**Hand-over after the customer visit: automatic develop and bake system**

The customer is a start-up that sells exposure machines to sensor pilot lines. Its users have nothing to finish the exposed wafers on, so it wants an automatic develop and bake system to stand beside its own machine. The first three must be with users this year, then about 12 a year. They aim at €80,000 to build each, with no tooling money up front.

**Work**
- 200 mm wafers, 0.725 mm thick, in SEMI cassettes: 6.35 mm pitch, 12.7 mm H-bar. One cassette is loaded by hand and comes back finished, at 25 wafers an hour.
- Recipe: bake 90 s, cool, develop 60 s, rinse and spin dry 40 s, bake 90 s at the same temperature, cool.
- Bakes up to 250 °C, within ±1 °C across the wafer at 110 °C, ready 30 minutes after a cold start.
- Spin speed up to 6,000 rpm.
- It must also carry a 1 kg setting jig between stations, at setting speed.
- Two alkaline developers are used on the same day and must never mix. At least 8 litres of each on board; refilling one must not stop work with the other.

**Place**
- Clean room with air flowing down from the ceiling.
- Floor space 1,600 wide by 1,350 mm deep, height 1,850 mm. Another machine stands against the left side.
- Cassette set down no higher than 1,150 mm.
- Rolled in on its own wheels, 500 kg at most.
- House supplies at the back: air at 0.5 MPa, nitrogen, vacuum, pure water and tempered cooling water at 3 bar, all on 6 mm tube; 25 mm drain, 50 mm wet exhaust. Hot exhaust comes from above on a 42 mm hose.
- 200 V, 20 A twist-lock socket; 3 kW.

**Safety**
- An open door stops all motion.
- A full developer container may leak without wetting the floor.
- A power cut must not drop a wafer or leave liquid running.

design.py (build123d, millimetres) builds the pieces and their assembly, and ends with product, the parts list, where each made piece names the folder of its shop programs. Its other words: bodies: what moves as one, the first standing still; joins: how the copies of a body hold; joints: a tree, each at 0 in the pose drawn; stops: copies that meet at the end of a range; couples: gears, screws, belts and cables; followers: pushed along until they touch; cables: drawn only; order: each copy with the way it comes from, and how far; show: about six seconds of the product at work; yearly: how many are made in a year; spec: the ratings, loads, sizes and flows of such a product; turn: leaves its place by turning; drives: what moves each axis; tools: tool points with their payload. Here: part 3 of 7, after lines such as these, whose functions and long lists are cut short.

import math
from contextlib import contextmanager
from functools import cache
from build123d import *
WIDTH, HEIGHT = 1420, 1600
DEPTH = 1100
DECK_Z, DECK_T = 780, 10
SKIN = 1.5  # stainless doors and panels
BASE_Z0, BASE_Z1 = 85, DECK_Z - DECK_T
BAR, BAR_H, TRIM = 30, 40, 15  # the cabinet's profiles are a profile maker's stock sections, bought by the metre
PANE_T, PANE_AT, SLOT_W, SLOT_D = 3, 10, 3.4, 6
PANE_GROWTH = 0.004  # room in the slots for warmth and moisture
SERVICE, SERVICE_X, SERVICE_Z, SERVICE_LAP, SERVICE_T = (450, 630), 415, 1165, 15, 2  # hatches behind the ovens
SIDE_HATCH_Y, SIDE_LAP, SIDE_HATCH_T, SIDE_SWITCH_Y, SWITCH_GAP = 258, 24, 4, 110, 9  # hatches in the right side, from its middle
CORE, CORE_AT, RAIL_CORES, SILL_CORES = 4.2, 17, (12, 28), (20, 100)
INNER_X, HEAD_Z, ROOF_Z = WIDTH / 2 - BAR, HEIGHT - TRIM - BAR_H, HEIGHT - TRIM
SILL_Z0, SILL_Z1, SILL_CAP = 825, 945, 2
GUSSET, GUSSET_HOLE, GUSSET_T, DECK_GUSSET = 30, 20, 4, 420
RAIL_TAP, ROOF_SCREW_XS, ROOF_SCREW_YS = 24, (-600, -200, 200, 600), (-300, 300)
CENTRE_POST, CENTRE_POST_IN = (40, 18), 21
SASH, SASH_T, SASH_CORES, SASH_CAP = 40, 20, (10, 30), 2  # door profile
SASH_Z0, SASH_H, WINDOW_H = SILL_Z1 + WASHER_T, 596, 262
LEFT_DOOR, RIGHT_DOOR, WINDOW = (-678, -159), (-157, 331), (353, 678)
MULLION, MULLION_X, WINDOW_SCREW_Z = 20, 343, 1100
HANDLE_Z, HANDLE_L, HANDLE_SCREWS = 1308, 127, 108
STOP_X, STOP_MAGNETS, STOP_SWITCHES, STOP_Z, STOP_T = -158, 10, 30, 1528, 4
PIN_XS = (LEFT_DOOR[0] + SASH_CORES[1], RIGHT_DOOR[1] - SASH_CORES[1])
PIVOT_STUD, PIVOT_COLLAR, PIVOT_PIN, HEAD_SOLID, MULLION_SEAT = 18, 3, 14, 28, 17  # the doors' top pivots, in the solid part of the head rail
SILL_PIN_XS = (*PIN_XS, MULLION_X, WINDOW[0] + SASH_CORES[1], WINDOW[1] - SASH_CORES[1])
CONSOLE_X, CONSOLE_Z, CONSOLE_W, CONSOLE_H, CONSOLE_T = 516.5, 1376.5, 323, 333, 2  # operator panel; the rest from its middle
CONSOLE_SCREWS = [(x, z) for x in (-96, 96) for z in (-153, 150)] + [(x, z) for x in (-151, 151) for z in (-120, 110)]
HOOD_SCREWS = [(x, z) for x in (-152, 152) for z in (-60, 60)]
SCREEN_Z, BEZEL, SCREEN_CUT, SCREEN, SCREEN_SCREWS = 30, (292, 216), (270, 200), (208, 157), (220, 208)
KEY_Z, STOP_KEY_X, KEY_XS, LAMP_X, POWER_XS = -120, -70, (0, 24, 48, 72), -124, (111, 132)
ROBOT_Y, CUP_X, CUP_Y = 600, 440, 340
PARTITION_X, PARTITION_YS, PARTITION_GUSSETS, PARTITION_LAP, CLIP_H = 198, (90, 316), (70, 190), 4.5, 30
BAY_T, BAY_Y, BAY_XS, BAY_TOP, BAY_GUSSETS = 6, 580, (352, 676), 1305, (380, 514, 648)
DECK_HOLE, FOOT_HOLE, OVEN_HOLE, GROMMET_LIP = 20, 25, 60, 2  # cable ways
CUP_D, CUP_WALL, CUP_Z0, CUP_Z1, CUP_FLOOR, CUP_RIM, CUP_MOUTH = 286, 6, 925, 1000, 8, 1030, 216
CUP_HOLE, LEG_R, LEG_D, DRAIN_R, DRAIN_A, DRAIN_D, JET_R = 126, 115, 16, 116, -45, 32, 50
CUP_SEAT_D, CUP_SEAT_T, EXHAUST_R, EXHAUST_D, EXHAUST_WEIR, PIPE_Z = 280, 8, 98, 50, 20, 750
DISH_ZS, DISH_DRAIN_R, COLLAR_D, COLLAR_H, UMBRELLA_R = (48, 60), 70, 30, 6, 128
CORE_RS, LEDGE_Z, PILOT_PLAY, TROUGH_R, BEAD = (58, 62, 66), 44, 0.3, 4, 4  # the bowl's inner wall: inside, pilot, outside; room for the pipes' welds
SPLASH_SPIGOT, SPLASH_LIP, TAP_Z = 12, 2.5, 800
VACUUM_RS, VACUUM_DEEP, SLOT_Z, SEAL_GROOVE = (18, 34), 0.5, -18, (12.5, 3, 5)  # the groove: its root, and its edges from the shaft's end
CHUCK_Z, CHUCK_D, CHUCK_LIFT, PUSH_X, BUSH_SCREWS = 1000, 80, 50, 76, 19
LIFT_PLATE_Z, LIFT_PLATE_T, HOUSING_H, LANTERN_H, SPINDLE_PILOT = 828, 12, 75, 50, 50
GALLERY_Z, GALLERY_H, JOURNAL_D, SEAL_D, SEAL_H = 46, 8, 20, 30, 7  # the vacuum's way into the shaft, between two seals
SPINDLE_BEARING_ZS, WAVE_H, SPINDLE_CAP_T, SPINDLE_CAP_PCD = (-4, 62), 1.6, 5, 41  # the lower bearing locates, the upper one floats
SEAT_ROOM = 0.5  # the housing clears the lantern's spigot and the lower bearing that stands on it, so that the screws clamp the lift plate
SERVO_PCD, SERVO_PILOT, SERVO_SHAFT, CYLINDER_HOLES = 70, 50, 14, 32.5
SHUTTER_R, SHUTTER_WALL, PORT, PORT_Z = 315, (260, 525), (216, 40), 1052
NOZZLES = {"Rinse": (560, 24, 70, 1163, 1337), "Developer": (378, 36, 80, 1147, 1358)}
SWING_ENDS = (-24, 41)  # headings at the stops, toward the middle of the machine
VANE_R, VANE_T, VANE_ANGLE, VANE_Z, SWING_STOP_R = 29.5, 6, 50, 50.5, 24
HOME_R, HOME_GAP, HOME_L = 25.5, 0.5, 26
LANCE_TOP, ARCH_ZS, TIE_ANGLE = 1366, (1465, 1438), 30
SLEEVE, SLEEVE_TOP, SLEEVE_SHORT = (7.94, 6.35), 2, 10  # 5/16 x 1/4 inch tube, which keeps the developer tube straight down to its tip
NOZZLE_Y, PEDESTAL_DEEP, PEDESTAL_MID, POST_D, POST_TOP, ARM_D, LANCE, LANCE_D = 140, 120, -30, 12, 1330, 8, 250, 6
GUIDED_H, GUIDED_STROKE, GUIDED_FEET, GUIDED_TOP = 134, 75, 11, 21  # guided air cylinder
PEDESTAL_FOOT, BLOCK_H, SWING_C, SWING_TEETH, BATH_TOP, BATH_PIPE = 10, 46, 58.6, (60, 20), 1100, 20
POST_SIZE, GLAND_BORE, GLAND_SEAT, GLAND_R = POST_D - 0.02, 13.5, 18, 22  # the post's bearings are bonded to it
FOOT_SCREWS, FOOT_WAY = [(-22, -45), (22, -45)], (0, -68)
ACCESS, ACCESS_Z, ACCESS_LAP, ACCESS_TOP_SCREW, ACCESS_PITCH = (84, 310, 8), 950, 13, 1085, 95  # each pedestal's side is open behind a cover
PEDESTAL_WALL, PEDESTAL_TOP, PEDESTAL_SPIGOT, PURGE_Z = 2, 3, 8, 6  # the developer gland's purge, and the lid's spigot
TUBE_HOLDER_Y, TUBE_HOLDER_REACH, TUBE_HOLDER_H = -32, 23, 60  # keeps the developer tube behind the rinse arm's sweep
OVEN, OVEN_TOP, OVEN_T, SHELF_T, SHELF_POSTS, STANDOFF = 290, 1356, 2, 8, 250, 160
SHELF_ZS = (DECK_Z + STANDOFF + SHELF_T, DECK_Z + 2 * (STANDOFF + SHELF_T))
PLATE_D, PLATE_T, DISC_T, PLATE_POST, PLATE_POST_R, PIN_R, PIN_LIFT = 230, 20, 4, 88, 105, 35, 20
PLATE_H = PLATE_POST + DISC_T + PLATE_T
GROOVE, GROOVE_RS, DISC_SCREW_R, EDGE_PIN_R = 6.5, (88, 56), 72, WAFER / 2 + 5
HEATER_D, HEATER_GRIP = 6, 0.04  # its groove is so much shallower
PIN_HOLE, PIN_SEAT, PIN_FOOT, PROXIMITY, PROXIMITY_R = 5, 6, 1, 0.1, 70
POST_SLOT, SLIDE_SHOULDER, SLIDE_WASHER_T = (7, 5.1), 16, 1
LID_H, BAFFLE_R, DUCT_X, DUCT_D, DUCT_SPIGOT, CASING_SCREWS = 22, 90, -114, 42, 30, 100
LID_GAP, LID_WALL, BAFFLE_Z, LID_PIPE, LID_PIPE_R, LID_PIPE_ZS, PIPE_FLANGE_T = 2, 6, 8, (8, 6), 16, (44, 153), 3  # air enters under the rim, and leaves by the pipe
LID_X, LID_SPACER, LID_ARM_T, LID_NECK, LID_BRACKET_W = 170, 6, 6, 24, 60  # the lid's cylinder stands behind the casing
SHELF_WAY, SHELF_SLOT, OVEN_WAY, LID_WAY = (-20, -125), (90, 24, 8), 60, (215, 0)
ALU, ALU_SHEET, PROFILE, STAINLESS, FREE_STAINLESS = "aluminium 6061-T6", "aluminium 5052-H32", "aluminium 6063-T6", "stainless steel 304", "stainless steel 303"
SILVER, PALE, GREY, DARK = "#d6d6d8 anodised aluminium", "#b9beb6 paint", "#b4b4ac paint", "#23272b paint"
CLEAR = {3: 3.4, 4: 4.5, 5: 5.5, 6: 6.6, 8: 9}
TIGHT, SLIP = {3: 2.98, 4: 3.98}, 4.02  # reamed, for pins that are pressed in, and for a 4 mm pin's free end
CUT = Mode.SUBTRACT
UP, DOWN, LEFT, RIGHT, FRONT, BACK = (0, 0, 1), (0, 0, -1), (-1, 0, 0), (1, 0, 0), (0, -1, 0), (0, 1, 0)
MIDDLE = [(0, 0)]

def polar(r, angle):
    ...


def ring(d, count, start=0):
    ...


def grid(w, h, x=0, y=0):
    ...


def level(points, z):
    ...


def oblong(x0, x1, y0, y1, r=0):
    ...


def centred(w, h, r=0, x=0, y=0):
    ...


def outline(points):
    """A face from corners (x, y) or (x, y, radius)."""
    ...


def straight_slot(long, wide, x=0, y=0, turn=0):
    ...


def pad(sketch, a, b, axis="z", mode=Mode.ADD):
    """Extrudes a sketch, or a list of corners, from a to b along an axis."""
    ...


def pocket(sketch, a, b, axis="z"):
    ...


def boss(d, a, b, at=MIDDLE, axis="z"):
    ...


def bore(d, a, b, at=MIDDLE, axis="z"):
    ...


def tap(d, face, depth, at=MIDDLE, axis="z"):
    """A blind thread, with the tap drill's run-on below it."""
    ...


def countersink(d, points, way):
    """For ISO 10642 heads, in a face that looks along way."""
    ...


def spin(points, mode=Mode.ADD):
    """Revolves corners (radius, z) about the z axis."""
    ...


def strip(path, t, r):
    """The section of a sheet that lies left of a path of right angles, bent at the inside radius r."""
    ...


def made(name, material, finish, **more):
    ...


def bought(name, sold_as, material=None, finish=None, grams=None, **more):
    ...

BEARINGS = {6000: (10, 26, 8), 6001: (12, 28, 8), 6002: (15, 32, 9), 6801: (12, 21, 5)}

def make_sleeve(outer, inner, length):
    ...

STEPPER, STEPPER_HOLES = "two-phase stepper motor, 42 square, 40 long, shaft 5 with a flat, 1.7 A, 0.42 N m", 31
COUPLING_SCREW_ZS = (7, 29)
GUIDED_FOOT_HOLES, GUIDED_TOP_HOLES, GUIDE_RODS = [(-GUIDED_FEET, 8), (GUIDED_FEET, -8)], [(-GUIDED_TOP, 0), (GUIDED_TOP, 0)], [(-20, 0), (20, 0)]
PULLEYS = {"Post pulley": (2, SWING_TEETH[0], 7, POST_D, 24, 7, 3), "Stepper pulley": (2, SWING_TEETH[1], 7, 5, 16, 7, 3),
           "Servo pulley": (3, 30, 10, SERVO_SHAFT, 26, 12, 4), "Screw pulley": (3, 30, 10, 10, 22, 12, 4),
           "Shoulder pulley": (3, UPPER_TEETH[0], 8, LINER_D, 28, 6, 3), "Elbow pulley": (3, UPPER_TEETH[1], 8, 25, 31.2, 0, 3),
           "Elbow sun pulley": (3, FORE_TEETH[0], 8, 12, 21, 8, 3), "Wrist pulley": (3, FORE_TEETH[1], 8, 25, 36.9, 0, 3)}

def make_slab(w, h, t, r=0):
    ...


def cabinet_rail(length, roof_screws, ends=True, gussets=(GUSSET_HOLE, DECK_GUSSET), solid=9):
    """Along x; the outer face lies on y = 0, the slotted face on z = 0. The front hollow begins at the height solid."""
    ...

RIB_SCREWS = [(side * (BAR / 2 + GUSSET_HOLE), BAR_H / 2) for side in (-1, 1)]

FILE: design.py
@made("Long rail", PROFILE, SILVER)
def make_long_rail():
    with BuildPart() as rail:
        cabinet_rail(2 * INNER_X, ROOF_SCREW_XS)
        tap(5, BAR, -10, RIB_SCREWS, "y")
        bore(5, 0, 8, [(side * (CENTRE_POST[0] / 2 + GUSSET_HOLE), RAIL_TAP) for side in (-1, 1)])
    return rail.part


@made("Head rail", PROFILE, SILVER)
def make_head_rail():
    with BuildPart() as rail:  # the heavy section, in which the doors' pivots have 12 mm of full thread
        cabinet_rail(2 * INNER_X, ROOF_SCREW_XS, solid=HEAD_SOLID)
        tap(5, 0, PIVOT_STUD + 2, [(x, SASH_T / 2) for x in PIN_XS])
        bore(TIGHT[4], 0, MULLION_SEAT + 1, [(MULLION_X, SASH_T / 2)])
        tap(5, BAR, -10, [(STOP_X + x, BAR_H / 2) for x in (-35, 35)] + RIB_SCREWS, "y")
    return rail.part


@made("Sill", PROFILE, SILVER)
def make_sill():
    half, tall, cores = INNER_X - SILL_CAP, SILL_Z1 - SILL_Z0, [(CORE_AT, z) for z in SILL_CORES]
    with BuildPart() as sill:
        pad(oblong(0, BAR, 0, tall, 1), -half, half, "x")
        for void in (oblong(3, 27, 26, 58.5, 1), oblong(3, 27, 61.5, 94, 1), oblong(3, 13, 97, 113, 1), [(3, 3), (27, 3), (27, 14), (13, 14), (13, 23), (3, 23)], oblong(16, 27, 106, 116, 1)):
            pocket(void, -half, half, "x")
        bore(CORE, -half, half, cores, "x")
        for end in (-1, 1):
            bore(5, end * half, end * (half - 15), cores, "x")
        bore(TIGHT[4], tall, tall - 9, [(x, SASH_T / 2) for x in SILL_PIN_XS])
    return sill.part


@made("Sill cap", "acetal (POM)", "black plastic")
def make_sill_cap():
    with BuildPart() as cap:
        pad(oblong(0, BAR, 0, SILL_Z1 - SILL_Z0, 1), -SILL_CAP / 2, SILL_CAP / 2, "x")
        bore(CLEAR[5], -SILL_CAP, SILL_CAP, [(CORE_AT, z) for z in SILL_CORES], "x")
    return cap.part


@made("Sill strip", PROFILE, "polished aluminium")
def make_sill_strip():
    return make_slab(954, 20, SILL_Z0 - DECK_Z - BAR_H)


def make_trim(length):
    with BuildPart() as trim:  # along x; the round side looks to -y
        with BuildSketch() as section:
            Circle(TRIM)
            Rectangle(TRIM, TRIM, align=(Align.MAX, Align.MIN), mode=Mode.INTERSECT)
        pad(section.sketch, -length / 2, length / 2, "x")
    return trim.part


@made("Long trim", PROFILE, SILVER)
def make_long_trim():
    return make_trim(WIDTH - 2 * TRIM)


@made("Side trim", PROFILE, SILVER)
def make_side_trim():
    return make_trim(DEPTH - 2 * TRIM)


@made("Centre post", PROFILE, "aluminium")
def make_centre_post():
    (w, deep), half = CENTRE_POST, (HEAD_Z - DECK_Z - BAR_H) / 2
    with BuildPart() as post:
        pad(centred(w, deep, 1), -half, half)
        pocket([(-11, -9), (11, -9), (11, -6), (14, -6), (14, 5), (-14, 5), (-14, -6), (-11, -6)], -half, half)
        bore(5, -w, w, [(CENTRE_POST_IN - RAIL_TAP, end * (half - GUSSET_HOLE)) for end in (-1, 1)], "x")
    return post.part


def mullion_bar(length):
    pad(centred(MULLION, MULLION, 1), 0, length)
    pocket(oblong(MULLION / 2 - 5, MULLION / 2, -SLOT_W / 2, SLOT_W / 2), 0, length)
    bore(CORE, 0, length)


@made("Mullion", PROFILE, SILVER)
def make_mullion():
    with BuildPart() as bar:
        mullion_bar(HEAD_Z - SILL_Z1)
        bore(CLEAR[5], -MULLION, MULLION, [(0, WINDOW_SCREW_Z - SILL_Z1)], "x")
        countersink(5, [(-MULLION / 2, 0, WINDOW_SCREW_Z - SILL_Z1)], LEFT)
    return bar.part


@made("Partition post", PROFILE, "aluminium")
def make_partition_post():
    with BuildPart() as bar:
        mullion_bar(ROOF_Z - DECK_Z)
        bore(5, 0, 15)
        bore(5, ROOF_Z - DECK_Z, ROOF_Z - DECK_Z - 15)
    return bar.part


@made("Partition clip", PROFILE, "aluminium")
def make_partition_clip():  # hangs under the roof, and holds the pane's upper rear corner
    with BuildPart() as bar:
        mullion_bar(CLIP_H)
        bore(5, CLIP_H, CLIP_H - 15)
    return bar.part


def sash_bar(length, slotted=False):
    """Along z; the outer edge lies on x = 0, the glazed edge on x = SASH."""
    half = length / 2
    pad(oblong(0, SASH, -SASH_T / 2, SASH_T / 2, 0.5), -half, half)
    pocket(oblong(SASH - SLOT_D, SASH, -SLOT_W / 2, SLOT_W / 2), -half, half)
    pocket(oblong(15, 25, -7, 7, 1), -half, half)
    bore(CORE, -half, half, [(x, 0) for x in SASH_CORES])
    for x in SASH_CORES * slotted:
        pocket(centred(4, 3.5, 0, x, 1.75 - SASH_T / 2), -half, half)


def stile(height, slotted=False):
    holes = [(0, end * (height / 2 - SASH_CORES[1])) for end in (-1, 1)]
    sash_bar(height - 2 * SASH_CAP, slotted)
    bore(CLEAR[5], 0, SASH, holes, "x")
    bore(9, 0, SASH / 2, holes, "x")


HANDLE_HOLES = [HANDLE_Z - SASH_Z0 - SASH_H / 2 + end * HANDLE_SCREWS / 2 for end in (-1, 1)]


@made("Hinge stile", PROFILE, SILVER)
def make_hinge_stile():
    with BuildPart() as bar:
        stile(SASH_H)
    return bar.part


def make_meeting_stile(way):
    with BuildPart() as bar:
        stile(SASH_H, True)
        bore(4, -SASH_T / 2, SASH_T / 2, [(SASH_CORES[1], way * z) for z in HANDLE_HOLES], "y")
    return bar.part


@made("Left meeting stile", PROFILE, SILVER)
def make_left_meeting_stile():
    return make_meeting_stile(-1)


@made("Right meeting stile", PROFILE, SILVER)
def make_right_meeting_stile():
    return make_meeting_stile(1)


@made("Window stile", PROFILE, SILVER)
def make_window_stile():
    with BuildPart() as bar:
        stile(WINDOW_H)
        bore(5, 0, 16, [(0, WINDOW_SCREW_Z - SILL_Z1 - WINDOW_H / 2)], "x")
    return bar.part


def make_sash_rail(span):
    half = (span[1] - span[0]) / 2 - SASH
    with BuildPart() as bar:
        sash_bar(2 * half)
        for end in (-1, 1):
            bore(5, end * half, end * (half - 15), [(SASH_CORES[1], 0)])
    return bar.part


@made("Left door rail", PROFILE, SILVER)
def make_left_door_rail():
    return make_sash_rail(LEFT_DOOR)


@made("Right door rail", PROFILE, SILVER)
def make_right_door_rail():
    return make_sash_rail(RIGHT_DOOR)


@made("Window rail", PROFILE, SILVER)
def make_window_rail():
    return make_sash_rail(WINDOW)


def pane_play(span):
    return max(1, round(PANE_GROWTH * span))


def make_pane(w, h):
    """For an opening w x h; it stands on the floor of its slot."""
    return make_slab(*(span + 2 * SLOT_D - pane_play(span) for span in (w, h)), PANE_T, 2)


@made("Left door pane", "acrylic", "clear")
def make_left_door_pane():
    return make_pane(LEFT_DOOR[1] - LEFT_DOOR[0] - 2 * SASH, SASH_H - 2 * SASH)


@made("Right door pane", "acrylic", "clear")
def make_right_door_pane():
    return make_pane(RIGHT_DOOR[1] - RIGHT_DOOR[0] - 2 * SASH, SASH_H - 2 * SASH)


@made("Window pane", "acrylic", "clear")
def make_window_pane():
    return make_pane(WINDOW[1] - WINDOW[0] - 2 * SASH, WINDOW_H - 2 * SASH)


WALL_H = HEAD_Z - DECK_Z - BAR_H
WALL_MID = DECK_Z + BAR_H + (WALL_H - pane_play(WALL_H)) / 2
SERVICE_SCREWS, SIDE_HATCH_SCREWS = ([(side * (SERVICE[0] + lap) / 2, row * SERVICE[1] / 2) for side in (-1, 1) for row in (-1, 0, 1)] for lap in (SERVICE_LAP, SIDE_LAP))
SERVICE_TOP = SERVICE_Z + SERVICE[1] / 2


@made("Side pane", "acrylic", "clear")
def make_side_pane():
    return make_pane(DEPTH - 2 * BAR, WALL_H)


@made("Side frame", ALU_SHEET, SILVER)
def make_side_frame():  # stands in the slots of the right side, whose bay has no door in front
    with BuildPart() as frame:
        add(make_side_pane())
        for end in (-1, 1):
            pocket(centred(*SERVICE, 10, end * SIDE_HATCH_Y, SERVICE_Z - WALL_MID), 0, PANE_T)
            bore(4, 0, PANE_T, [(end * SIDE_HATCH_Y + u, SERVICE_Z - WALL_MID + v) for u, v in SIDE_HATCH_SCREWS] + [(end * SIDE_SWITCH_Y, SERVICE_TOP + SWITCH_GAP - WALL_MID)])
    return frame.part


@made("Side hatch", "acrylic", "clear")
def make_side_hatch():  # the cup, its rings and the nozzle drives' covers come out here
    with BuildPart() as hatch:
        pad(centred(*(span + 2 * SIDE_LAP for span in SERVICE), 8), 0, SIDE_HATCH_T)
        bore(CLEAR[6], 0, SIDE_HATCH_T, SIDE_HATCH_SCREWS)  # wide, so that it can grow
    return hatch.part


@made("Rear wall", ALU_SHEET, "#9a9a98 anodised aluminium")
def make_rear_wall():
    with BuildPart() as wall:
        add(make_pane(2 * INNER_X, WALL_H))
        for x in (-SERVICE_X, SERVICE_X):
            pocket(centred(*SERVICE, 10, x, SERVICE_Z - WALL_MID), 0, PANE_T)
            bore(4, 0, PANE_T, [(x + u, SERVICE_Z - WALL_MID + v) for u, v in SERVICE_SCREWS])
    return wall.part


@made("Rear hatch", ALU_SHEET, "#9a9a98 anodised aluminium")
def make_rear_hatch():  # opens the way to an oven's walls, lid and plates
    with BuildPart() as hatch:
        pad(centred(*(span + 2 * SERVICE_LAP for span in SERVICE), 5), 0, SERVICE_T)
        bore(CLEAR[4], 0, SERVICE_T, SERVICE_SCREWS)
    return hatch.part


@made("Partition", "acrylic", "clear")
def make_partition():
    with BuildPart() as pane:
        pad(oblong(MULLION / 2 - PARTITION_LAP, PARTITION_YS[1] - PARTITION_YS[0], 0, ROOF_Z - DECK_Z - 3, 2), -PANE_T / 2, PANE_T / 2, "x")
        bore(CLEAR[5], -PANE_T, PANE_T, [(y, GUSSET_HOLE) for y in PARTITION_GUSSETS], "x")
    return pane.part


@made("Bay wall", "acrylic", "clear")
def make_bay_wall():
    mid = sum(BAY_XS) / 2
    with BuildPart() as pane:
        pad(oblong(BAY_XS[0] - mid, BAY_XS[1] - mid, 0, BAY_TOP - DECK_Z, 3), 0, BAY_T, "y")
        bore(CLEAR[5], 0, BAY_T, [(x - mid, GUSSET_HOLE) for x in BAY_GUSSETS], "y")
    return pane.part


@made("Door stop", ALU_SHEET, "aluminium")
def make_door_stop():
    rail = HEAD_Z + BAR_H / 2 - STOP_Z
    with BuildPart() as plate:
        pad(oblong(-45, 45, -9, rail + 12, 3), 0, STOP_T, "y")
        bore(CLEAR[5], 0, STOP_T, [(-35, rail), (35, rail)], "y")
        bore(4, 0, STOP_T, [(side * x, 0) for side in (-1, 1) for x in (STOP_MAGNETS, STOP_SWITCHES)], "y")
    return plate.part


@made("Operator panel", ALU_SHEET, GREY)
def make_operator_panel():
    with BuildPart() as panel:  # its face lies on z = 0
        pad(centred(CONSOLE_W, CONSOLE_H, 1), -CONSOLE_T, 0)
        pocket(centred(*SCREEN_CUT, 2, 0, SCREEN_Z), -CONSOLE_T, 0)
        bore(CLEAR[3], -CONSOLE_T, 0, CONSOLE_SCREWS + grid(*SCREEN_SCREWS, 0, SCREEN_Z))
        bore(16.2, -CONSOLE_T, 0, [(x, KEY_Z) for x in (LAMP_X, *KEY_XS, *POWER_XS)])
        bore(22.3, -CONSOLE_T, 0, [(STOP_KEY_X, KEY_Z)])
    return panel.part


@made("Panel ring", ALU_SHEET, DARK)
def make_panel_ring():  # stands in the slots of mullion, head rail and post
    with BuildPart() as frame:
        pad(oblong(MULLION_X + 5.5 - CONSOLE_X, INNER_X + 5.5 - CONSOLE_X, SILL_Z1 + WINDOW_H - CONSOLE_Z, HEAD_Z + 5.5 - CONSOLE_Z, 2), -PANE_T, 0)
        pocket(oblong(-143, 144, -143, 140, 3), -PANE_T, 0)
        bore(3, -PANE_T, 0, CONSOLE_SCREWS + HOOD_SCREWS)
    return frame.part


@made("Panel hood", ALU_SHEET, GREY)
def make_panel_hood():  # keeps splashes off the touch panel's back
    with BuildPart() as hood:
        pad(strip([(160, 0), (143, 0), (143, -52), (-143, -52), (-143, 0), (-160, 0)], SKIN, SKIN), -146, 143, "y")
        bore(CLEAR[3], -SKIN, 0, HOOD_SCREWS + CONSOLE_SCREWS[4:])  # the second set clears the tips of the panel's screws
    return hood.part


LEGS, JETS = ring(2 * LEG_R, 4), [polar(JET_R, a) for a in (-90, 90, 180)]  # two for the back rinse, one for nitrogen
DRAIN_PIPE_AT, EXHAUST_PIPE_AT = polar(DRAIN_R, DRAIN_A), polar(EXHAUST_R, -DRAIN_A)
BUSH_HOLES = [(x, y) for x in (-LEG_R, LEG_R) for y in (-BUSH_SCREWS, BUSH_SCREWS)]
HOUSING_Z = LIFT_PLATE_Z + LIFT_PLATE_T


@made("Cup", "PP", "white plastic")
def make_cup():  # trough, inner wall, dish and the collar round the spindle are one piece; only the pipes, welded from below, pass its floor
    r, tall, spigot, (inside, pilot, wall), (roof, floor) = CUP_D / 2, CUP_Z1 - CUP_Z0, CUP_HOLE / 2 - PILOT_PLAY, CORE_RS, DISH_ZS
    collar = COLLAR_D / 2
    with BuildPart() as cup:
        spin([(inside, -CUP_SEAT_T), (spigot - 1, -CUP_SEAT_T), (spigot, 1 - CUP_SEAT_T), (spigot, 0), (r, 0), (r, tall), (r - CUP_WALL, tall),
              (r - CUP_WALL, CUP_FLOOR, TROUGH_R), (wall, CUP_FLOOR, TROUGH_R), (wall, LEDGE_Z), (pilot, LEDGE_Z), (pilot, floor),
              (collar, floor), (collar, floor + COLLAR_H), (collar - 2, floor + COLLAR_H), (collar - 2, roof), (inside, roof)])
        bore(DRAIN_D + 0.2, 0, CUP_FLOOR, [DRAIN_PIPE_AT])
        bore(EXHAUST_D + 0.2, 0, CUP_FLOOR, [EXHAUST_PIPE_AT])
        bore(6, roof, floor, JETS)
    return cup.part


@made("Cup seat", ALU, SILVER)
def make_cup_seat():  # ties the legs together, and centres the cup by its spigot
    notch = DRAIN_D + 2 * BEAD
    with BuildPart() as seat:
        boss(CUP_SEAT_D, -CUP_SEAT_T, 0)
        bore(CUP_HOLE, -CUP_SEAT_T, 0)
        bore(EXHAUST_D + 2 * BEAD, -CUP_SEAT_T, 0, [EXHAUST_PIPE_AT])
        pocket(straight_slot(2 * notch, notch, *polar(DRAIN_R + notch / 2, DRAIN_A), DRAIN_A), -CUP_SEAT_T, 0)
        bore(CLEAR[6], -CUP_SEAT_T, 0, LEGS)
        countersink(6, level(LEGS, 0), UP)
    return seat.part


@made("Splash ring", "PP", "white plastic")
def make_splash_ring():
    r, mouth, tall, lip = CUP_D / 2, CUP_MOUTH / 2, CUP_RIM - CUP_Z1, CUP_D / 2 - CUP_WALL - SPLASH_LIP
    spigot = r - CUP_WALL - PILOT_PLAY
    with BuildPart() as splash:  # its 45 degree cone runs from 12 under the wafer to 14 over it, and turns the spray down
        spin([(spigot - 0.5, -SPLASH_SPIGOT), (spigot, 1 - SPLASH_SPIGOT), (spigot, 0), (r, 0), (r, 10), (mouth + 10, tall), (mouth, tall),
              (mouth, lip - mouth - SPLASH_SPIGOT), (lip, -SPLASH_SPIGOT)])
    return splash.part

@made("Inner ring", "PP", "white plastic")
def make_inner_ring():  # lies loose on the cup's ledge, and lifts off over the chuck
    hole, rim, floor, drip = CORE_RS[1] + PILOT_PLAY, CHUCK_Z - 3 - CUP_Z0, DISH_ZS[1], LEDGE_Z - 6  # nitrogen leaves between the rim and the wafer
    with BuildPart() as inner:  # its umbrella keeps liquid out of the exhaust pipe, and spreads the draught round the cup
        spin([(hole, LEDGE_Z + 1), (hole + 1, LEDGE_Z), (UMBRELLA_R - 4, LEDGE_Z), (UMBRELLA_R - 4, drip), (UMBRELLA_R, drip), (UMBRELLA_R, LEDGE_Z + 3),
              (98, 58), (90, rim), (87, rim), (82, floor), (hole, floor)])
        bore(6, LEDGE_Z, floor, ring(2 * DISH_DRAIN_R, 6))  # the back rinse runs off into the trough, inside the exhaust pipe's circle
    return inner.part


@made("Drain pipe", "PP", "white plastic")
def make_drain_pipe():
    return make_sleeve(DRAIN_D, DRAIN_D - 6, CUP_Z0 + CUP_FLOOR - PIPE_Z)


@made("Exhaust pipe", "PP", "white plastic")
def make_exhaust_pipe():  # stands above the floor, so that it takes air only
    with BuildPart() as pipe:
        add(make_sleeve(EXHAUST_D, EXHAUST_D - 6, CUP_Z0 + CUP_FLOOR + EXHAUST_WEIR - PIPE_Z))
        bore(5, 0, EXHAUST_D, [(0, TAP_Z - PIPE_Z)], "x")
    return pipe.part


@made("Chuck", "acetal (POM)", "#c9b48c plastic")
def make_chuck():
    r = CHUCK_D / 2
    with BuildPart() as chuck:  # the wafer lies on z = 0
        spin([(4.5, 0), (r, 0), (r, -3), (12, -8), (12, -24), (8.1, -24), (7.5, -22.5), (7.5, -10), (4.5, -10)])
        pocket(centred(30, 3.1), -24, SLOT_Z)  # takes the drive pin, with room over it: the chuck seats on the shaft's end
        with BuildSketch() as grooves:
            for ring_r in VACUUM_RS[::-1]:
                Circle(ring_r + 1.5)
                Circle(ring_r - 1.5, mode=CUT)
            for turn in (0, 90):
                Rectangle(2 * VACUUM_RS[-1], 3, turn)
        pocket(grooves.sketch, -VACUUM_DEEP, 0)
    return chuck.part


SHAFT_TOP, JOURNAL_ZS = CHUCK_Z - 10 - HOUSING_Z, (SPINDLE_BEARING_ZS[0] + BEARINGS[6002][2], SPINDLE_BEARING_ZS[1])
GALLERY_ZS, WAVE_Z = (GALLERY_Z - GALLERY_H / 2, GALLERY_Z + GALLERY_H / 2), SPINDLE_BEARING_ZS[1] + BEARINGS[6002][2]
SPINDLE_CAP_SCREWS, PILOT_R = ring(SPINDLE_CAP_PCD, 3), (SPINDLE_PILOT - 0.03) / 2


@made("Spindle shaft", "stainless steel 420", "ground steel")
def make_spindle_shaft(stock=0):  # the journal is hardened and plunge-ground for the seals
    top, low, seat, (root, upper, lower), (start, end), r = SHAFT_TOP, -30, 7.505, SEAL_GROOVE, JOURNAL_ZS, JOURNAL_D / 2 + stock
    lead = 3 * (r - 9.2)
    with BuildPart() as shaft:  # the lift plate's top lies on z = 0
        spin([(0, low), (6.49, low), (6.99, low + 0.5), (6.99, -8), (seat, -7.5), (seat, start), (9.2, start), (r, start + lead), (r, end - lead), (9.2, end),
              (seat, end), (seat, WAVE_Z + 1), (7.48, WAVE_Z + 2), (7.48, top - 0.5), (7, top), (0, top)])
        spin(oblong(root / 2, 8, top - lower, top - upper), CUT)  # squeezes the chuck's O-ring by a sixth
        bore(9, top, GALLERY_Z - 3)
        bore(4, 0, r, [(0, GALLERY_Z)], "x")
        bore(TIGHT[3], -10, 10, [(0, top - 10)], "x")
        pocket(oblong(6.5, 10, -7, 7), low, low + 16)
    return shaft.part


@made("Spindle housing", ALU, "aluminium")
def make_spindle_housing():  # each seal is pressed in from its own end, up to the land that holds the vacuum port
    foot, seal, land, (below, above), (start, end) = SPINDLE_BEARING_ZS[0] + SEAT_ROOM, SEAL_D / 2 - 0.01, JOURNAL_D / 2 + 1, GALLERY_ZS, JOURNAL_ZS
    with BuildPart() as housing:
        spin([(16.5, foot), (PILOT_R - 0.5, foot), (PILOT_R, foot + 0.5), (PILOT_R, 0), (42, 0), (42, 8), (25, 8), (25, HOUSING_H), (16.5, HOUSING_H), (16.01, HOUSING_H - 0.5),
              (16.01, end - 0.5), (seal + 0.3, end - 0.5), (seal, end - 1.5), (seal, above), (land, above), (land, below), (seal, below),
              (seal, below - SEAL_H - 1), (seal + 0.15, below - SEAL_H - 2), (seal + 0.15, start + SEAT_ROOM), (15.99, start + SEAT_ROOM), (15.99, foot + 0.5)])
        bore(CLEAR[5], 0, 8, ring(SERVO_PCD, 4, 45))
        tap(3, HOUSING_H, -8, SPINDLE_CAP_SCREWS)
        bore(6, 0, -25, [(0, GALLERY_Z)], "x")
        pocket(centred(20, 12, 0, 0, GALLERY_Z), -24.2, -26, "x")
    return housing.part


@made("Spindle cap", ALU, "aluminium")
def make_spindle_cap():
    nose = WAVE_Z + WAVE_H - HOUSING_H
    with BuildPart() as cap:  # its nose presses the wave washer on the upper bearing
        spin([(8, 0), (13, 0), (13, nose), (15.65, nose), (15.95, nose + 0.3), (15.95, 0), (25, 0), (25, SPINDLE_CAP_T - 0.5), (24.5, SPINDLE_CAP_T), (8, SPINDLE_CAP_T)])
        bore(CLEAR[3], 0, SPINDLE_CAP_T, SPINDLE_CAP_SCREWS)
        countersink(3, level(SPINDLE_CAP_SCREWS, SPINDLE_CAP_T), UP)
    return cap.part


@made("Lift plate", ALU, "aluminium")
def make_lift_plate():
    with BuildPart() as plate:
        pad([(-135, -28, 10), (-40, -44, 30), (40, -44, 30), (135, -28, 10), (135, 28, 10), (40, 44, 30), (-40, 44, 30), (-135, 28, 10)], 0, LIFT_PLATE_T)
        bore(28, 0, LIFT_PLATE_T, [(-LEG_R, 0), (LEG_R, 0)])
        bore(SPINDLE_PILOT, 0, LIFT_PLATE_T)  # centres the housing from above and the lantern from below
        bore(CLEAR[5], 0, LIFT_PLATE_T, ring(SERVO_PCD, 4, 45))
        bore(CLEAR[6], 0, LIFT_PLATE_T, [(PUSH_X, 0)])
        bore(4, 0, LIFT_PLATE_T, BUSH_HOLES)
    return plate.part


LANTERN_D, JACKET_L, JACKET_SCREW_Z, COUPLING_Z = 84.8, 150, 32, 13


@made("Motor lantern", ALU, "aluminium")
def make_motor_lantern():
    r, hole, top = LANTERN_D / 2, SERVO_PILOT / 2, LANTERN_H + LIFT_PLATE_T + SPINDLE_BEARING_ZS[0]
    with BuildPart() as lantern:  # its spigot keeps the lower bearing in
        spin([(hole + 0.5, 0), (r - 1, 0), (r, 1), (r, LANTERN_H), (PILOT_R, LANTERN_H), (PILOT_R, top - 0.5), (PILOT_R - 0.5, top), (14, top), (14, top - 6), (20, top - 6), (20, 10), (hole, 10), (hole, 0.5)])
        tap(5, 0, 12, ring(SERVO_PCD, 4, 45))
        tap(5, LANTERN_H, -14, ring(SERVO_PCD, 4, 45))
        bore(8, 0, r, [(0, COUPLING_Z + z) for z in COUPLING_SCREW_ZS], "x")  # ways for the coupling's set screws
        for side in (-1, 1):
            tap(4, side * r, -side * 9, [(0, JACKET_SCREW_Z)], "y")
    return lantern.part


@made("Motor jacket", STAINLESS, "stainless steel")
def make_motor_jacket():
    with BuildPart() as jacket:  # keeps drips off the motor, and is open below
        boss(89, 8 - JACKET_L, 8)
        bore(83, 8 - JACKET_L, 8)
        bore(LANTERN_D + 0.2, -JACKET_SCREW_Z, 8)
        bore(CLEAR[4], -50, 50, MIDDLE, "y")
    return jacket.part


WALL_T, SHUTTER_T, WALL_SCREWS = 3, 2, [(-16, y) for y in (-105, -35, 35, 105)]
SHUTTER_X = 18  # its cylinder, from the wall


@made("Shutter wall", STAINLESS, "#8b8b80 paint")
def make_shutter_wall():
    w, tall = SHUTTER_WALL
    with BuildPart() as wall:
        pad(strip([(-30, 0), (0, 0), (0, tall)], WALL_T, WALL_T), -w / 2, w / 2, "y")
        pocket(centred(*PORT, 5, 0, PORT_Z - DECK_Z), -WALL_T, 0, "x")
        bore(CLEAR[5], 0, WALL_T, WALL_SCREWS)
    return wall.part


@made("Shutter", STAINLESS, "#8b8b80 paint")
def make_shutter():
    tall, wide, face = PORT_Z + PORT[1] / 2 + 6 - DECK_Z - GUIDED_H - GUIDED_STROKE, PORT[0] / 2 + 8, 1 - SHUTTER_X
    with BuildPart() as shutter:
        pad(strip([(face, tall), (face, 0), (12, 0)], SHUTTER_T, SHUTTER_T), -wide, wide, "y")
        bore(CLEAR[4], 0, SHUTTER_T, [(y, x) for x, y in GUIDED_TOP_HOLES])
    return shutter.part


BLOCK_Z = DECK_Z + PEDESTAL_FOOT + GUIDED_H + GUIDED_STROKE
POST_Z, COVER_SCREW_Z = BLOCK_Z + 6, PEDESTAL_FOOT / 2


@made("Pedestal foot", ALU, "aluminium")
def make_pedestal_foot():
    deep = PEDESTAL_DEEP - 4.4
    with BuildPart() as foot:  # the post is the z axis
        pad(centred(65.6, deep, 3, 0, PEDESTAL_MID), 0, PEDESTAL_FOOT)
        bore(5, 0, PEDESTAL_FOOT, FOOT_SCREWS)
        bore(FOOT_HOLE + 2 * GROMMET_LIP + 2, 0, PEDESTAL_FOOT, [FOOT_WAY])
        bore(CLEAR[4], 0, PEDESTAL_FOOT, GUIDED_FOOT_HOLES)
        bore(8, 0, 5, GUIDED_FOOT_HOLES)
        for end in (-1, 1):
            tap(3, PEDESTAL_MID + end * deep / 2, -end * 8, [(-20, COVER_SCREW_Z), (20, COVER_SCREW_Z)], "y")
    return foot.part


ACCESS_SCREWS = [(side * (ACCESS[0] + ACCESS_LAP - 1) / 2, ACCESS_TOP_SCREW - ACCESS_Z - row * ACCESS_PITCH) for side in (-1, 1) for row in range(4)]
LID_SCREW_Z = -PEDESTAL_TOP - PEDESTAL_SPIGOT / 2


def make_pedestal(kind):
    _, _, wide, top, _ = NOZZLES[kind]
    tall = top - PEDESTAL_TOP - DECK_Z
    with BuildPart() as tube:
        pad(centred(wide, PEDESTAL_DEEP, 3), 0, tall)
        pocket(centred(wide - 2 * PEDESTAL_WALL, PEDESTAL_DEEP - 2 * PEDESTAL_WALL, 1), 0, tall)
        bore(CLEAR[3], -PEDESTAL_DEEP, PEDESTAL_DEEP, [(-20, COVER_SCREW_Z), (20, COVER_SCREW_Z)], "y")
        bore(CLEAR[3], -wide, wide, [(0, top + LID_SCREW_Z - DECK_Z)], "x")
        pocket(centred(*ACCESS, 0, ACCESS_Z - DECK_Z), 0, wide, "x")
        bore(3, 0, wide, [(y, ACCESS_Z - DECK_Z + z) for y, z in ACCESS_SCREWS], "x")
    return tube.part


@made("Pedestal cover", ALU_SHEET, PALE)
def make_pedestal_cover():  # over the speed controllers, the stepper, the home sensor and the belt
    with BuildPart() as cover:
        pad(centred(ACCESS[0] + 2 * ACCESS_LAP, ACCESS[1] + ACCESS_LAP, 3), 0, SKIN)
        bore(CLEAR[3], 0, SKIN, ACCESS_SCREWS)
    return cover.part


def make_pedestal_lid(kind):
    """Comes off over the lowered post with its gland, so that the belt can follow."""
    wide, low, inset = NOZZLES[kind][2], -PEDESTAL_TOP - PEDESTAL_SPIGOT, 2 * PEDESTAL_WALL + 0.4
    with BuildPart() as lid:
        pad(centred(wide, PEDESTAL_DEEP, 3, 0, PEDESTAL_MID), -PEDESTAL_TOP, 0)
        pad(centred(wide - inset, PEDESTAL_DEEP - inset, 3, 0, PEDESTAL_MID), low, -PEDESTAL_TOP)
        bore(GLAND_SEAT, low, 0)
        for side in (-1, 1):
            tap(3, side * (wide - inset) / 2, -side * 8, [(PEDESTAL_MID, LID_SCREW_Z)], "x")
        if kind == "Rinse":
            tap(4, 0, -6, [(0, TUBE_HOLDER_Y)])
    return lid.part


@made("Rinse pedestal", PROFILE, "#a9abab paint")
def make_rinse_pedestal():
    return make_pedestal("Rinse")


@made("Developer pedestal", PROFILE, PALE)
def make_developer_pedestal():
    return make_pedestal("Developer")


@made("Rinse pedestal lid", ALU, "#a9abab paint")
def make_rinse_pedestal_lid():
    return make_pedestal_lid("Rinse")


@made("Developer pedestal lid", ALU, PALE)
def make_developer_pedestal_lid():
    return make_pedestal_lid("Developer")


GLAND_FOOT = [(GLAND_BORE / 2, -4), (GLAND_SEAT / 2 - 0.6, -4), (GLAND_SEAT / 2 - 0.1, -3.5), (GLAND_SEAT / 2 - 0.1, 0)]


@made("Rinse gland", "PVC", "#c4c6c6 plastic")
def make_rinse_gland():
    with BuildPart() as gland:
        spin([*GLAND_FOOT, (14, 0), (14, 46), (11, 49), (GLAND_BORE / 2, 49)])
    return gland.part


@made("Developer gland", "PVC", "#c4c6c6 plastic")
def make_developer_gland():
    with BuildPart() as gland:
        spin([*GLAND_FOOT, (GLAND_R, 0), (GLAND_R, 11), (GLAND_R - 1, 12), (9, 12), (9, 67), (8, 68), (GLAND_BORE / 2, 68)])
        bore(6, 0, -GLAND_R, [(0, PURGE_Z)], "y")  # nitrogen keeps developer mist out of the pedestal
    return gland.part


SWING_STOP_A = (SWING_ENDS[1] - SWING_ENDS[0] + VANE_ANGLE) / 2 + math.degrees(math.asin(2 / SWING_STOP_R))
SWING_STOPS, HOME_AT = [polar(SWING_STOP_R, end * SWING_STOP_A - 90) for end in (-1, 1)], polar(HOME_R, VANE_ANGLE / 2 - 90)
HOME_Z = VANE_Z - VANE_T / 2 - HOME_GAP


@made("Swing vane", "stainless steel 430", "stainless steel")
def make_swing_vane():  # meets the stop pins, and covers the home sensor for one half of the swing, so that the controller knows which way to search
    middle = -sum(SWING_ENDS) / 2
    with BuildPart() as vane:  # the pulley's set screw lies along x; turned over, it serves the left bay
        boss(2 * VANE_R, -VANE_T / 2, VANE_T / 2)
        pad([(0, 0), *(polar(2 * VANE_R, middle + end * VANE_ANGLE / 2) for end in (-1, 1))], -VANE_T / 2, VANE_T / 2, mode=Mode.INTERSECT)
        boss(36, -VANE_T / 2, VANE_T / 2)
        bore(PULLEYS["Post pulley"][4] + 0.2, -VANE_T / 2, VANE_T / 2)
        bore(3.2, 0, VANE_R, MIDDLE, "x")
    return vane.part


@made("Swing block", ALU, "aluminium")
def make_swing_block():
    motor = [(0, -SWING_C)]
    with BuildPart() as block:
        pad(oblong(-28, 28, -SWING_C - 22, 18, 4), 0, BLOCK_H)
        pocket(oblong(-30, 30, -90, -18), 0, BLOCK_H - 6)
        bore(24, 0, BLOCK_H)
        bore(27.98, 6, BLOCK_H)
        bore(CLEAR[4], 0, BLOCK_H, GUIDED_TOP_HOLES)
        bore(8, BLOCK_H - 22, BLOCK_H, GUIDED_TOP_HOLES)
        bore(23, 0, BLOCK_H, motor)  # the motor slides 0.5 either way, to tension the belt
        bore(4, 0, BLOCK_H, grid(STEPPER_HOLES, STEPPER_HOLES, *motor[0]))
        bore(5, 0, BLOCK_H, [HOME_AT])
        bore(TIGHT[4], BLOCK_H, BLOCK_H - 8, SWING_STOPS)
    return block.part


@made("Swing spacer", ALU, "aluminium")
def make_swing_spacer():
    return make_sleeve(27.8, 24, BLOCK_H - 6 - 2 * BEARINGS[6001][2])


PULLEY_Z, HUB_SCREW_Z = BLOCK_Z + BLOCK_H + 12.5, POST_TOP - 8


@made("Nozzle post", STAINLESS, "polished stainless steel")
def make_nozzle_post():
    with BuildPart() as post:
        boss(POST_SIZE, 0, POST_TOP - POST_Z)
        for z in (PULLEY_Z - 8, HUB_SCREW_Z):  # flats for the set screws
            pocket(oblong(POST_D / 2 - 0.5, POST_D, -POST_D, POST_D), z - POST_Z - 4, z - POST_Z + 4)
    return post.part


def arm_hub(kind, d, top):
    """The post ends on z = 0; the arm runs along y."""
    arm = NOZZLES[kind][4] - POST_TOP
    bore(ARM_D, -d, d, [(0, arm)], "y")
    bore(4, arm, top)
    bore(4, 0, -d, [(0, HUB_SCREW_Z - POST_TOP)], "y")


@made("Rinse hub", FREE_STAINLESS, "stainless steel")
def make_rinse_hub():
    with BuildPart() as hub:
        spin([(6.025, -16), (10, -16), (10.5, -15.5), (10.5, 15), (9.5, 16), (0, 16), (0, 0), (6.025, 0)])
        arm_hub("Rinse", 21, 16)
    return hub.part


@made("Developer hub", FREE_STAINLESS, "stainless steel")
def make_developer_hub():
    with BuildPart() as hub:  # its skirt passes over the gland
        spin([(9.75, -92), (12, -92), (12, 36), (11, 37), (0, 37), (0, 0), (6.025, 0), (6.025, -16), (9.75, -16)])
        arm_hub("Developer", 24, 37)
    return hub.part


def arm_reach(kind):
    return round(math.hypot(CUP_X - NOZZLES[kind][0], CUP_Y - NOZZLE_Y))


ARM_TAIL, CLAMP_AT = 12, 115


@made("Rinse arm", STAINLESS, "polished stainless steel")
def make_rinse_arm():
    return make_sleeve(ARM_D, 0, arm_reach("Rinse") + ARM_TAIL - 6)


@made("Developer arm", STAINLESS, "polished stainless steel")
def make_developer_arm():
    return make_sleeve(ARM_D, 0, arm_reach("Developer") + ARM_TAIL - 6)


ARM_SCREW_Y, BLOCK_ZS, SLEEVE_SCREW_Z, TUBE_SCREW_Z = -12, (-8, 10), -3, 6


def block_body(screw_zs):
    pad(oblong(-7, 7, -18, 9, 2), *BLOCK_ZS)
    bore(LANCE_D + 0.2, *BLOCK_ZS)
    bore(ARM_D + 0.2, -18, -6, MIDDLE, "y")
    bore(3, 0, 9, [(0, z) for z in screw_zs], "y")  # set screws for the nozzle's height and for the arm
    bore(3, 0, BLOCK_ZS[1], [(0, ARM_SCREW_Y)])


@made("Nozzle block", "acetal (POM)", "white plastic")
def make_nozzle_block():
    with BuildPart() as block:
        block_body([0])
    return block.part


@made("Developer block", "acetal (POM)", "white plastic")
def make_developer_block():  # the feed tube runs on through it as the nozzle, with no joint between valve and tip
    with BuildPart() as block:
        block_body([SLEEVE_SCREW_Z, TUBE_SCREW_Z])
        bore(8, BLOCK_ZS[0], SLEEVE_TOP)
    return block.part


@made("Nozzle", "PTFE", "clear")
def make_nozzle():  # PFA
    return make_sleeve(LANCE_D, 4, LANCE)


@made("Nozzle sleeve", "PTFE", "clear")
def make_nozzle_sleeve():  # PFA
    return make_sleeve(*SLEEVE, NOZZLES["Developer"][4] + SLEEVE_TOP - (LANCE_TOP - LANCE + SLEEVE_SHORT))


@made("Tube clamp", "acetal (POM)", "white plastic")
def make_tube_clamp():
    with BuildPart() as clamp:
        pad(oblong(-7, 7, -10, 34, 2), -7, 7, "y")
        bore(ARM_D + 0.2, -7, 7, MIDDLE, "y")
        bore(3, 0, -10)
        bore(6.5, -7, 7, [(0, 26)], "y")
    return clamp.part


@made("Nozzle bath", "PVC", "clear")
def make_nozzle_bath():
    socket = BATH_PIPE / 2 + 0.05
    with BuildPart() as bath:
        spin([(socket, -50), (13, -50), (15, -40), (15, 0), (12.5, 0), (12.5, -30), (6, -34), (6, -38), (socket, -38)])
    return bath.part


@made("Bath pipe", "PVC", "clear")
def make_bath_pipe():
    return make_sleeve(BATH_PIPE, 12, BATH_TOP - 38 - BASE_Z1)


PLATE_POSTS, LIFT_PINS, EDGE_PINS = ring(2 * PLATE_POST_R, 3, 60), ring(2 * PIN_R, 3), ring(2 * EDGE_PIN_R, 4, 45)
PROXIMITY_PINS = ring(2 * PROXIMITY_R, 3, 30)
DISC_SCREWS = ring(2 * DISC_SCREW_R, 4, 45) + ring(2 * PLATE_POST_R, 3)
EARTH_HOLE, CUTOUT_HOLE, SENSOR_HOLE = (polar(DISC_SCREW_R, angle) for angle in (0, 90, 180))
GROOVE_START, GROOVE_END = -75, 250
GROOVE_PORTS = [polar(r, GROOVE_START) for r in GROOVE_RS]
LID_ARM_SCREWS, BAFFLE_POSTS = [(25, -15), (25, 15), (60, 0)], ring(2 * BAFFLE_R, 3, 60)


def groove_path():
    """Two arcs, joined by a half turn: three points of each."""
    (outer, inner), angles = GROOVE_RS, (GROOVE_START, (GROOVE_START + GROOVE_END) / 2, GROOVE_END)
    turn = Vector(polar((outer + inner) / 2, GROOVE_END)) + Vector(polar((outer - inner) / 2, GROOVE_END + 90))
    return [[polar(outer, a) for a in angles], [polar(outer, GROOVE_END), tuple(turn)[:2], polar(inner, GROOVE_END)], [polar(inner, a) for a in angles[::-1]]]


def groove(wide):
    with BuildSketch() as track:
        for arc in groove_path():
            SlotArc(Edge.make_three_point_arc(*arc), wide)
    return track.sketch


def make_round_track(z, low=None):
    """The heater's round section along the groove with its centre at z, or a U that goes on down to low."""
    r, (outer, inner) = HEATER_D / 2, GROOVE_RS
    with BuildSketch() as whole:
        with Locations((0, z)):
            Circle(r)
        if low is not None:
            add(outline(oblong(-r, r, low, z)))
    with BuildSketch() as half:
        add(whole.sketch)
        split(bisect_by=Plane.YZ)
    upright = lambda angle, radius: Rot(0, 0, angle) * Pos(radius, 0) * Plane.XZ.location
    with BuildPart() as track:
        for radius, port in zip(GROOVE_RS, GROOVE_PORTS):
            revolve(upright(GROOVE_START, radius) * whole.sketch, Axis.Z, GROOVE_END - GROOVE_START)
            revolve(upright(GROOVE_START, radius) * half.sketch, Axis((*port, 0), DOWN), 180)
        revolve(upright(GROOVE_END, outer) * whole.sketch, Axis((*polar((outer + inner) / 2, GROOVE_END), 0), UP), 180)
    return track.part


def plate_body(threads):
    """The wafer face and the floors of the proximity pins' seats are cut in one set-up, which holds the gap to 0.1 +- 0.02."""
    boss(PLATE_D, 0, PLATE_T)
    bore(PIN_HOLE, 0, PLATE_T, LIFT_PINS)  # hot, they lie 0.17 further out
    tap(4, 0, 9, PLATE_POSTS + [SENSOR_HOLE] + threads)
    bore(TIGHT[3], PLATE_T, PLATE_T - PIN_SEAT, EDGE_PINS)
    bore(TIGHT[3], PLATE_T, PLATE_T - PIN_SEAT + PIN_FOOT, PROXIMITY_PINS)
    bore(2.8, PLATE_T, PLATE_T - PIN_SEAT, PROXIMITY_PINS)


def disc_body(screws):
    boss(PLATE_D, -DISC_T, 0)
    bore(CLEAR[4], -DISC_T, 0, PLATE_POSTS + [SENSOR_HOLE] + screws)
    bore(PIN_HOLE + 0.5, -DISC_T, 0, LIFT_PINS)
    bore(6, -DISC_T, 0, GROOVE_PORTS)


@made("Process plate", ALU, "#6f7072 anodised aluminium")
def make_process_plate():
    with BuildPart() as plate:  # the closing disc presses the heater into the groove's round floor; heat-transfer cement fills the corners
        plate_body(DISC_SCREWS + [EARTH_HOLE, CUTOUT_HOLE])
        add(make_round_track(HEATER_D / 2 - HEATER_GRIP, -1), mode=CUT)
    return plate.part


@made("Closing disc", ALU, "aluminium")
def make_closing_disc():
    with BuildPart() as disc:
        disc_body(DISC_SCREWS + [EARTH_HOLE, CUTOUT_HOLE])
    return disc.part


@made("Chill plate", ALU, "#6f7072 anodised aluminium")
def make_chill_plate():
    with BuildPart() as plate:  # the groove takes the cooling water; the cover is vacuum-brazed on, and tested at 6 bar
        plate_body([])
        pocket(groove(GROOVE), 0, GROOVE)
    return plate.part


@made("Chill cover", ALU, "#6f7072 anodised aluminium")
def make_chill_cover():
    with BuildPart() as disc:
        disc_body([])
    return disc.part


@bought("Heater", "sheathed heater 6 x 860, formed, 200 V 800 W", STAINLESS, "stainless steel", 130)
def make_heater():
    with BuildPart() as heater:
        add(make_round_track(HEATER_D / 2))
        boss(4.5, -24, HEATER_D / 2, GROOVE_PORTS)
    return heater.part


@made("Pin platform", ALU, "aluminium")
def make_pin_platform():
    with BuildPart() as platform:
        pad([(*polar(PIN_R + 16, a), 5) for a in (0, 120, 240)], 0, 5)
        bore(CLEAR[4], 0, 5)
        countersink(4, level(MIDDLE, 5), UP)  # the flush head stays clear of the plate at the top of the stroke
        bore(TIGHT[3], 0, 5, LIFT_PINS)
    return platform.part


LID_FEET, LID_BRACKET_SCREWS = [(LID_X + y, -x) for x, y in GUIDED_FOOT_HOLES], grid(18, 44, OVEN / 2 - 17)


@made("Shelf", ALU, "aluminium")
def make_shelf():
    with BuildPart() as shelf:  # its top lies on z = 0
        pad(centred(OVEN, OVEN, 4), -SHELF_T, 0)
        bore(CLEAR[6], -SHELF_T, 0, grid(SHELF_POSTS, SHELF_POSTS))
        bore(CLEAR[4], -SHELF_T, 0, grid(18, 18))
        bore(4, -SHELF_T, 0, LID_BRACKET_SCREWS)
        for x, y in PLATE_POSTS:  # three radial slots keep the plate centred; the posts slide 0.5 on their shoulder screws as it warms, against 8 N
            pocket(straight_slot(*POST_SLOT, x, y, math.degrees(math.atan2(y, x))), -SHELF_T, 0)
        pocket(centred(*SHELF_SLOT, *SHELF_WAY), -SHELF_T, 0)
        for axis in "xy":
            for side in (-1, 1):
                tap(4, side * OVEN / 2, -side * 8, [(u, -SHELF_T / 2) for u in (-CASING_SCREWS, CASING_SCREWS)], axis)
    return shelf.part


PIPE_FLANGE_SCREWS, LID_ROOF = ring(28, 2, 90), LID_H - LID_WALL


@made("Oven lid", ALU, "polished aluminium")
def make_oven_lid():  # at the cylinder's stop its rim stands 2 over the plate; the baffle seats on the step, so that all the air passes its holes
    r, port = PLATE_D / 2, LID_PIPE[0] / 2 + 0.1
    with BuildPart() as lid:
        spin([(r - 5, LID_GAP), (r, LID_GAP), (r, LID_H - 1), (r - 1, LID_H), (port, LID_H), (port, LID_ROOF), (r - 8, LID_ROOF, 2), (r - 8, BAFFLE_Z), (r - 5, BAFFLE_Z)])
        bore(4, 0, LID_H, LID_ARM_SCREWS)
        bore(3, 0, LID_H, BAFFLE_POSTS + PIPE_FLANGE_SCREWS)
    return lid.part


@made("Baffle", ALU_SHEET, "polished aluminium")
def make_baffle():
    with BuildPart() as baffle:
        boss(PLATE_D - 11, -1, 0)
        bore(CLEAR[3], -1, 0, BAFFLE_POSTS)
        bore(5, -1, 0, ring(50, 6) + ring(100, 12) + ring(150, 18))
    return baffle.part


@made("Lid pipe", STAINLESS, "stainless steel")
def make_lid_pipe():  # rises with the lid inside the exhaust duct, whose 150 Pa draw 17 l/min through the chamber
    run, top = LID_PIPE_ZS
    with BuildPart() as pipe:
        with BuildLine() as path:
            FilletPolyline((0, 0, LID_ROOF), (0, 0, run), (DUCT_X, 0, run), (DUCT_X, 0, top), radius=LID_PIPE_R)
        with BuildSketch(Plane.XY.offset(LID_ROOF)) as wall:
            Circle(LID_PIPE[0] / 2)
            Circle(LID_PIPE[1] / 2, mode=CUT)
        sweep(wall.sketch, path.line)
    return pipe.part


@made("Pipe flange", STAINLESS, "stainless steel")
def make_pipe_flange():
    with BuildPart() as flange:
        pad(centred(20, 40, 6), 0, PIPE_FLANGE_T)
        bore(LID_PIPE[0] + 0.2, 0, PIPE_FLANGE_T)
        bore(CLEAR[3], 0, PIPE_FLANGE_T, PIPE_FLANGE_SCREWS)
    return flange.part


@made("Lid arm", STAINLESS, "stainless steel")
def make_lid_arm():  # stands on ceramic spacers; its stainless neck lets 4 W through to the cylinder
    half = [(15, 24, 5), (45, 24, 20), (75, LID_NECK / 2, 20), (LID_X - 11, LID_NECK / 2, 4), (LID_X - 11, 28, 4), (LID_X + 11, 28, 4)]
    with BuildPart() as arm:
        pad([(x, -y, r) for x, y, r in half] + half[::-1], 0, LID_ARM_T)
        bore(CLEAR[4], 0, LID_ARM_T, LID_ARM_SCREWS + [(LID_X, x) for x, _ in GUIDED_TOP_HOLES])
    return arm.part


@made("Lid bracket", ALU, "aluminium")
def make_lid_bracket():
    with BuildPart() as bracket:
        pad(oblong(OVEN / 2 - 34, LID_X + 16, -LID_BRACKET_W / 2, LID_BRACKET_W / 2, 4), 0, LID_SPACER)
        bore(CLEAR[4], 0, LID_SPACER, LID_BRACKET_SCREWS + LID_FEET)
    return bracket.part


CASING_HOLES = [(u, z - SHELF_T / 2 - DECK_Z) for u in (-CASING_SCREWS, CASING_SCREWS) for z in SHELF_ZS]


@made("Oven wall", ALU_SHEET, DARK)
def make_oven_wall():
    with BuildPart() as wall:
        pad(oblong(-OVEN / 2, OVEN / 2, 0, OVEN_TOP - 2 * OVEN_T - DECK_Z, 2), 0, OVEN_T, "x")
        bore(CLEAR[4], 0, OVEN_T, CASING_HOLES, "x")
    return wall.part


@made("Oven back", ALU_SHEET, DARK)
def make_oven_back():  # shields the lid's cylinder; the exhaust draws cool air in past the arm
    shelf = SHELF_ZS[1] - DECK_Z
    with BuildPart() as wall:
        add(make_oven_wall())
        pocket(centred(LID_BRACKET_W + 2, LID_SPACER + 2, 1, 0, shelf + LID_SPACER / 2), 0, OVEN_T, "x")
        pocket(oblong(-LID_NECK / 2 - 2, LID_NECK / 2 + 2, shelf + PLATE_H + LID_H + LID_SPACER - 2, OVEN_TOP), 0, OVEN_T, "x")
    return wall.part


@made("Oven front", ALU_SHEET, DARK)
def make_oven_front():
    half, tall = OVEN / 2 + OVEN_T, OVEN_TOP - DECK_Z
    with BuildPart() as front:
        pad(strip([(half, tall), (-half, tall), (-half, 0)], OVEN_T, OVEN_T), -half, half, "y")
        bore(CLEAR[4], -half, 0, CASING_HOLES, "x")
        for z in SHELF_ZS:
            pocket(centred(PORT[0], 30, 5, 0, z + PLATE_H + 17 - DECK_Z), -half, 0, "x")
        bore(DUCT_D - 4, tall - OVEN_T, tall, [(DUCT_X, 0)])
    return front.part


@made("Exhaust duct", PROFILE, "#3a4152 paint")
def make_exhaust_duct():
    return make_sleeve(DUCT_D, DUCT_D - 4, ROOF_Z - 10 - OVEN_TOP)


COLLAR_SCREWS, COLLAR_TOP = ring(58, 2, 90), PANE_T + DUCT_SPIGOT
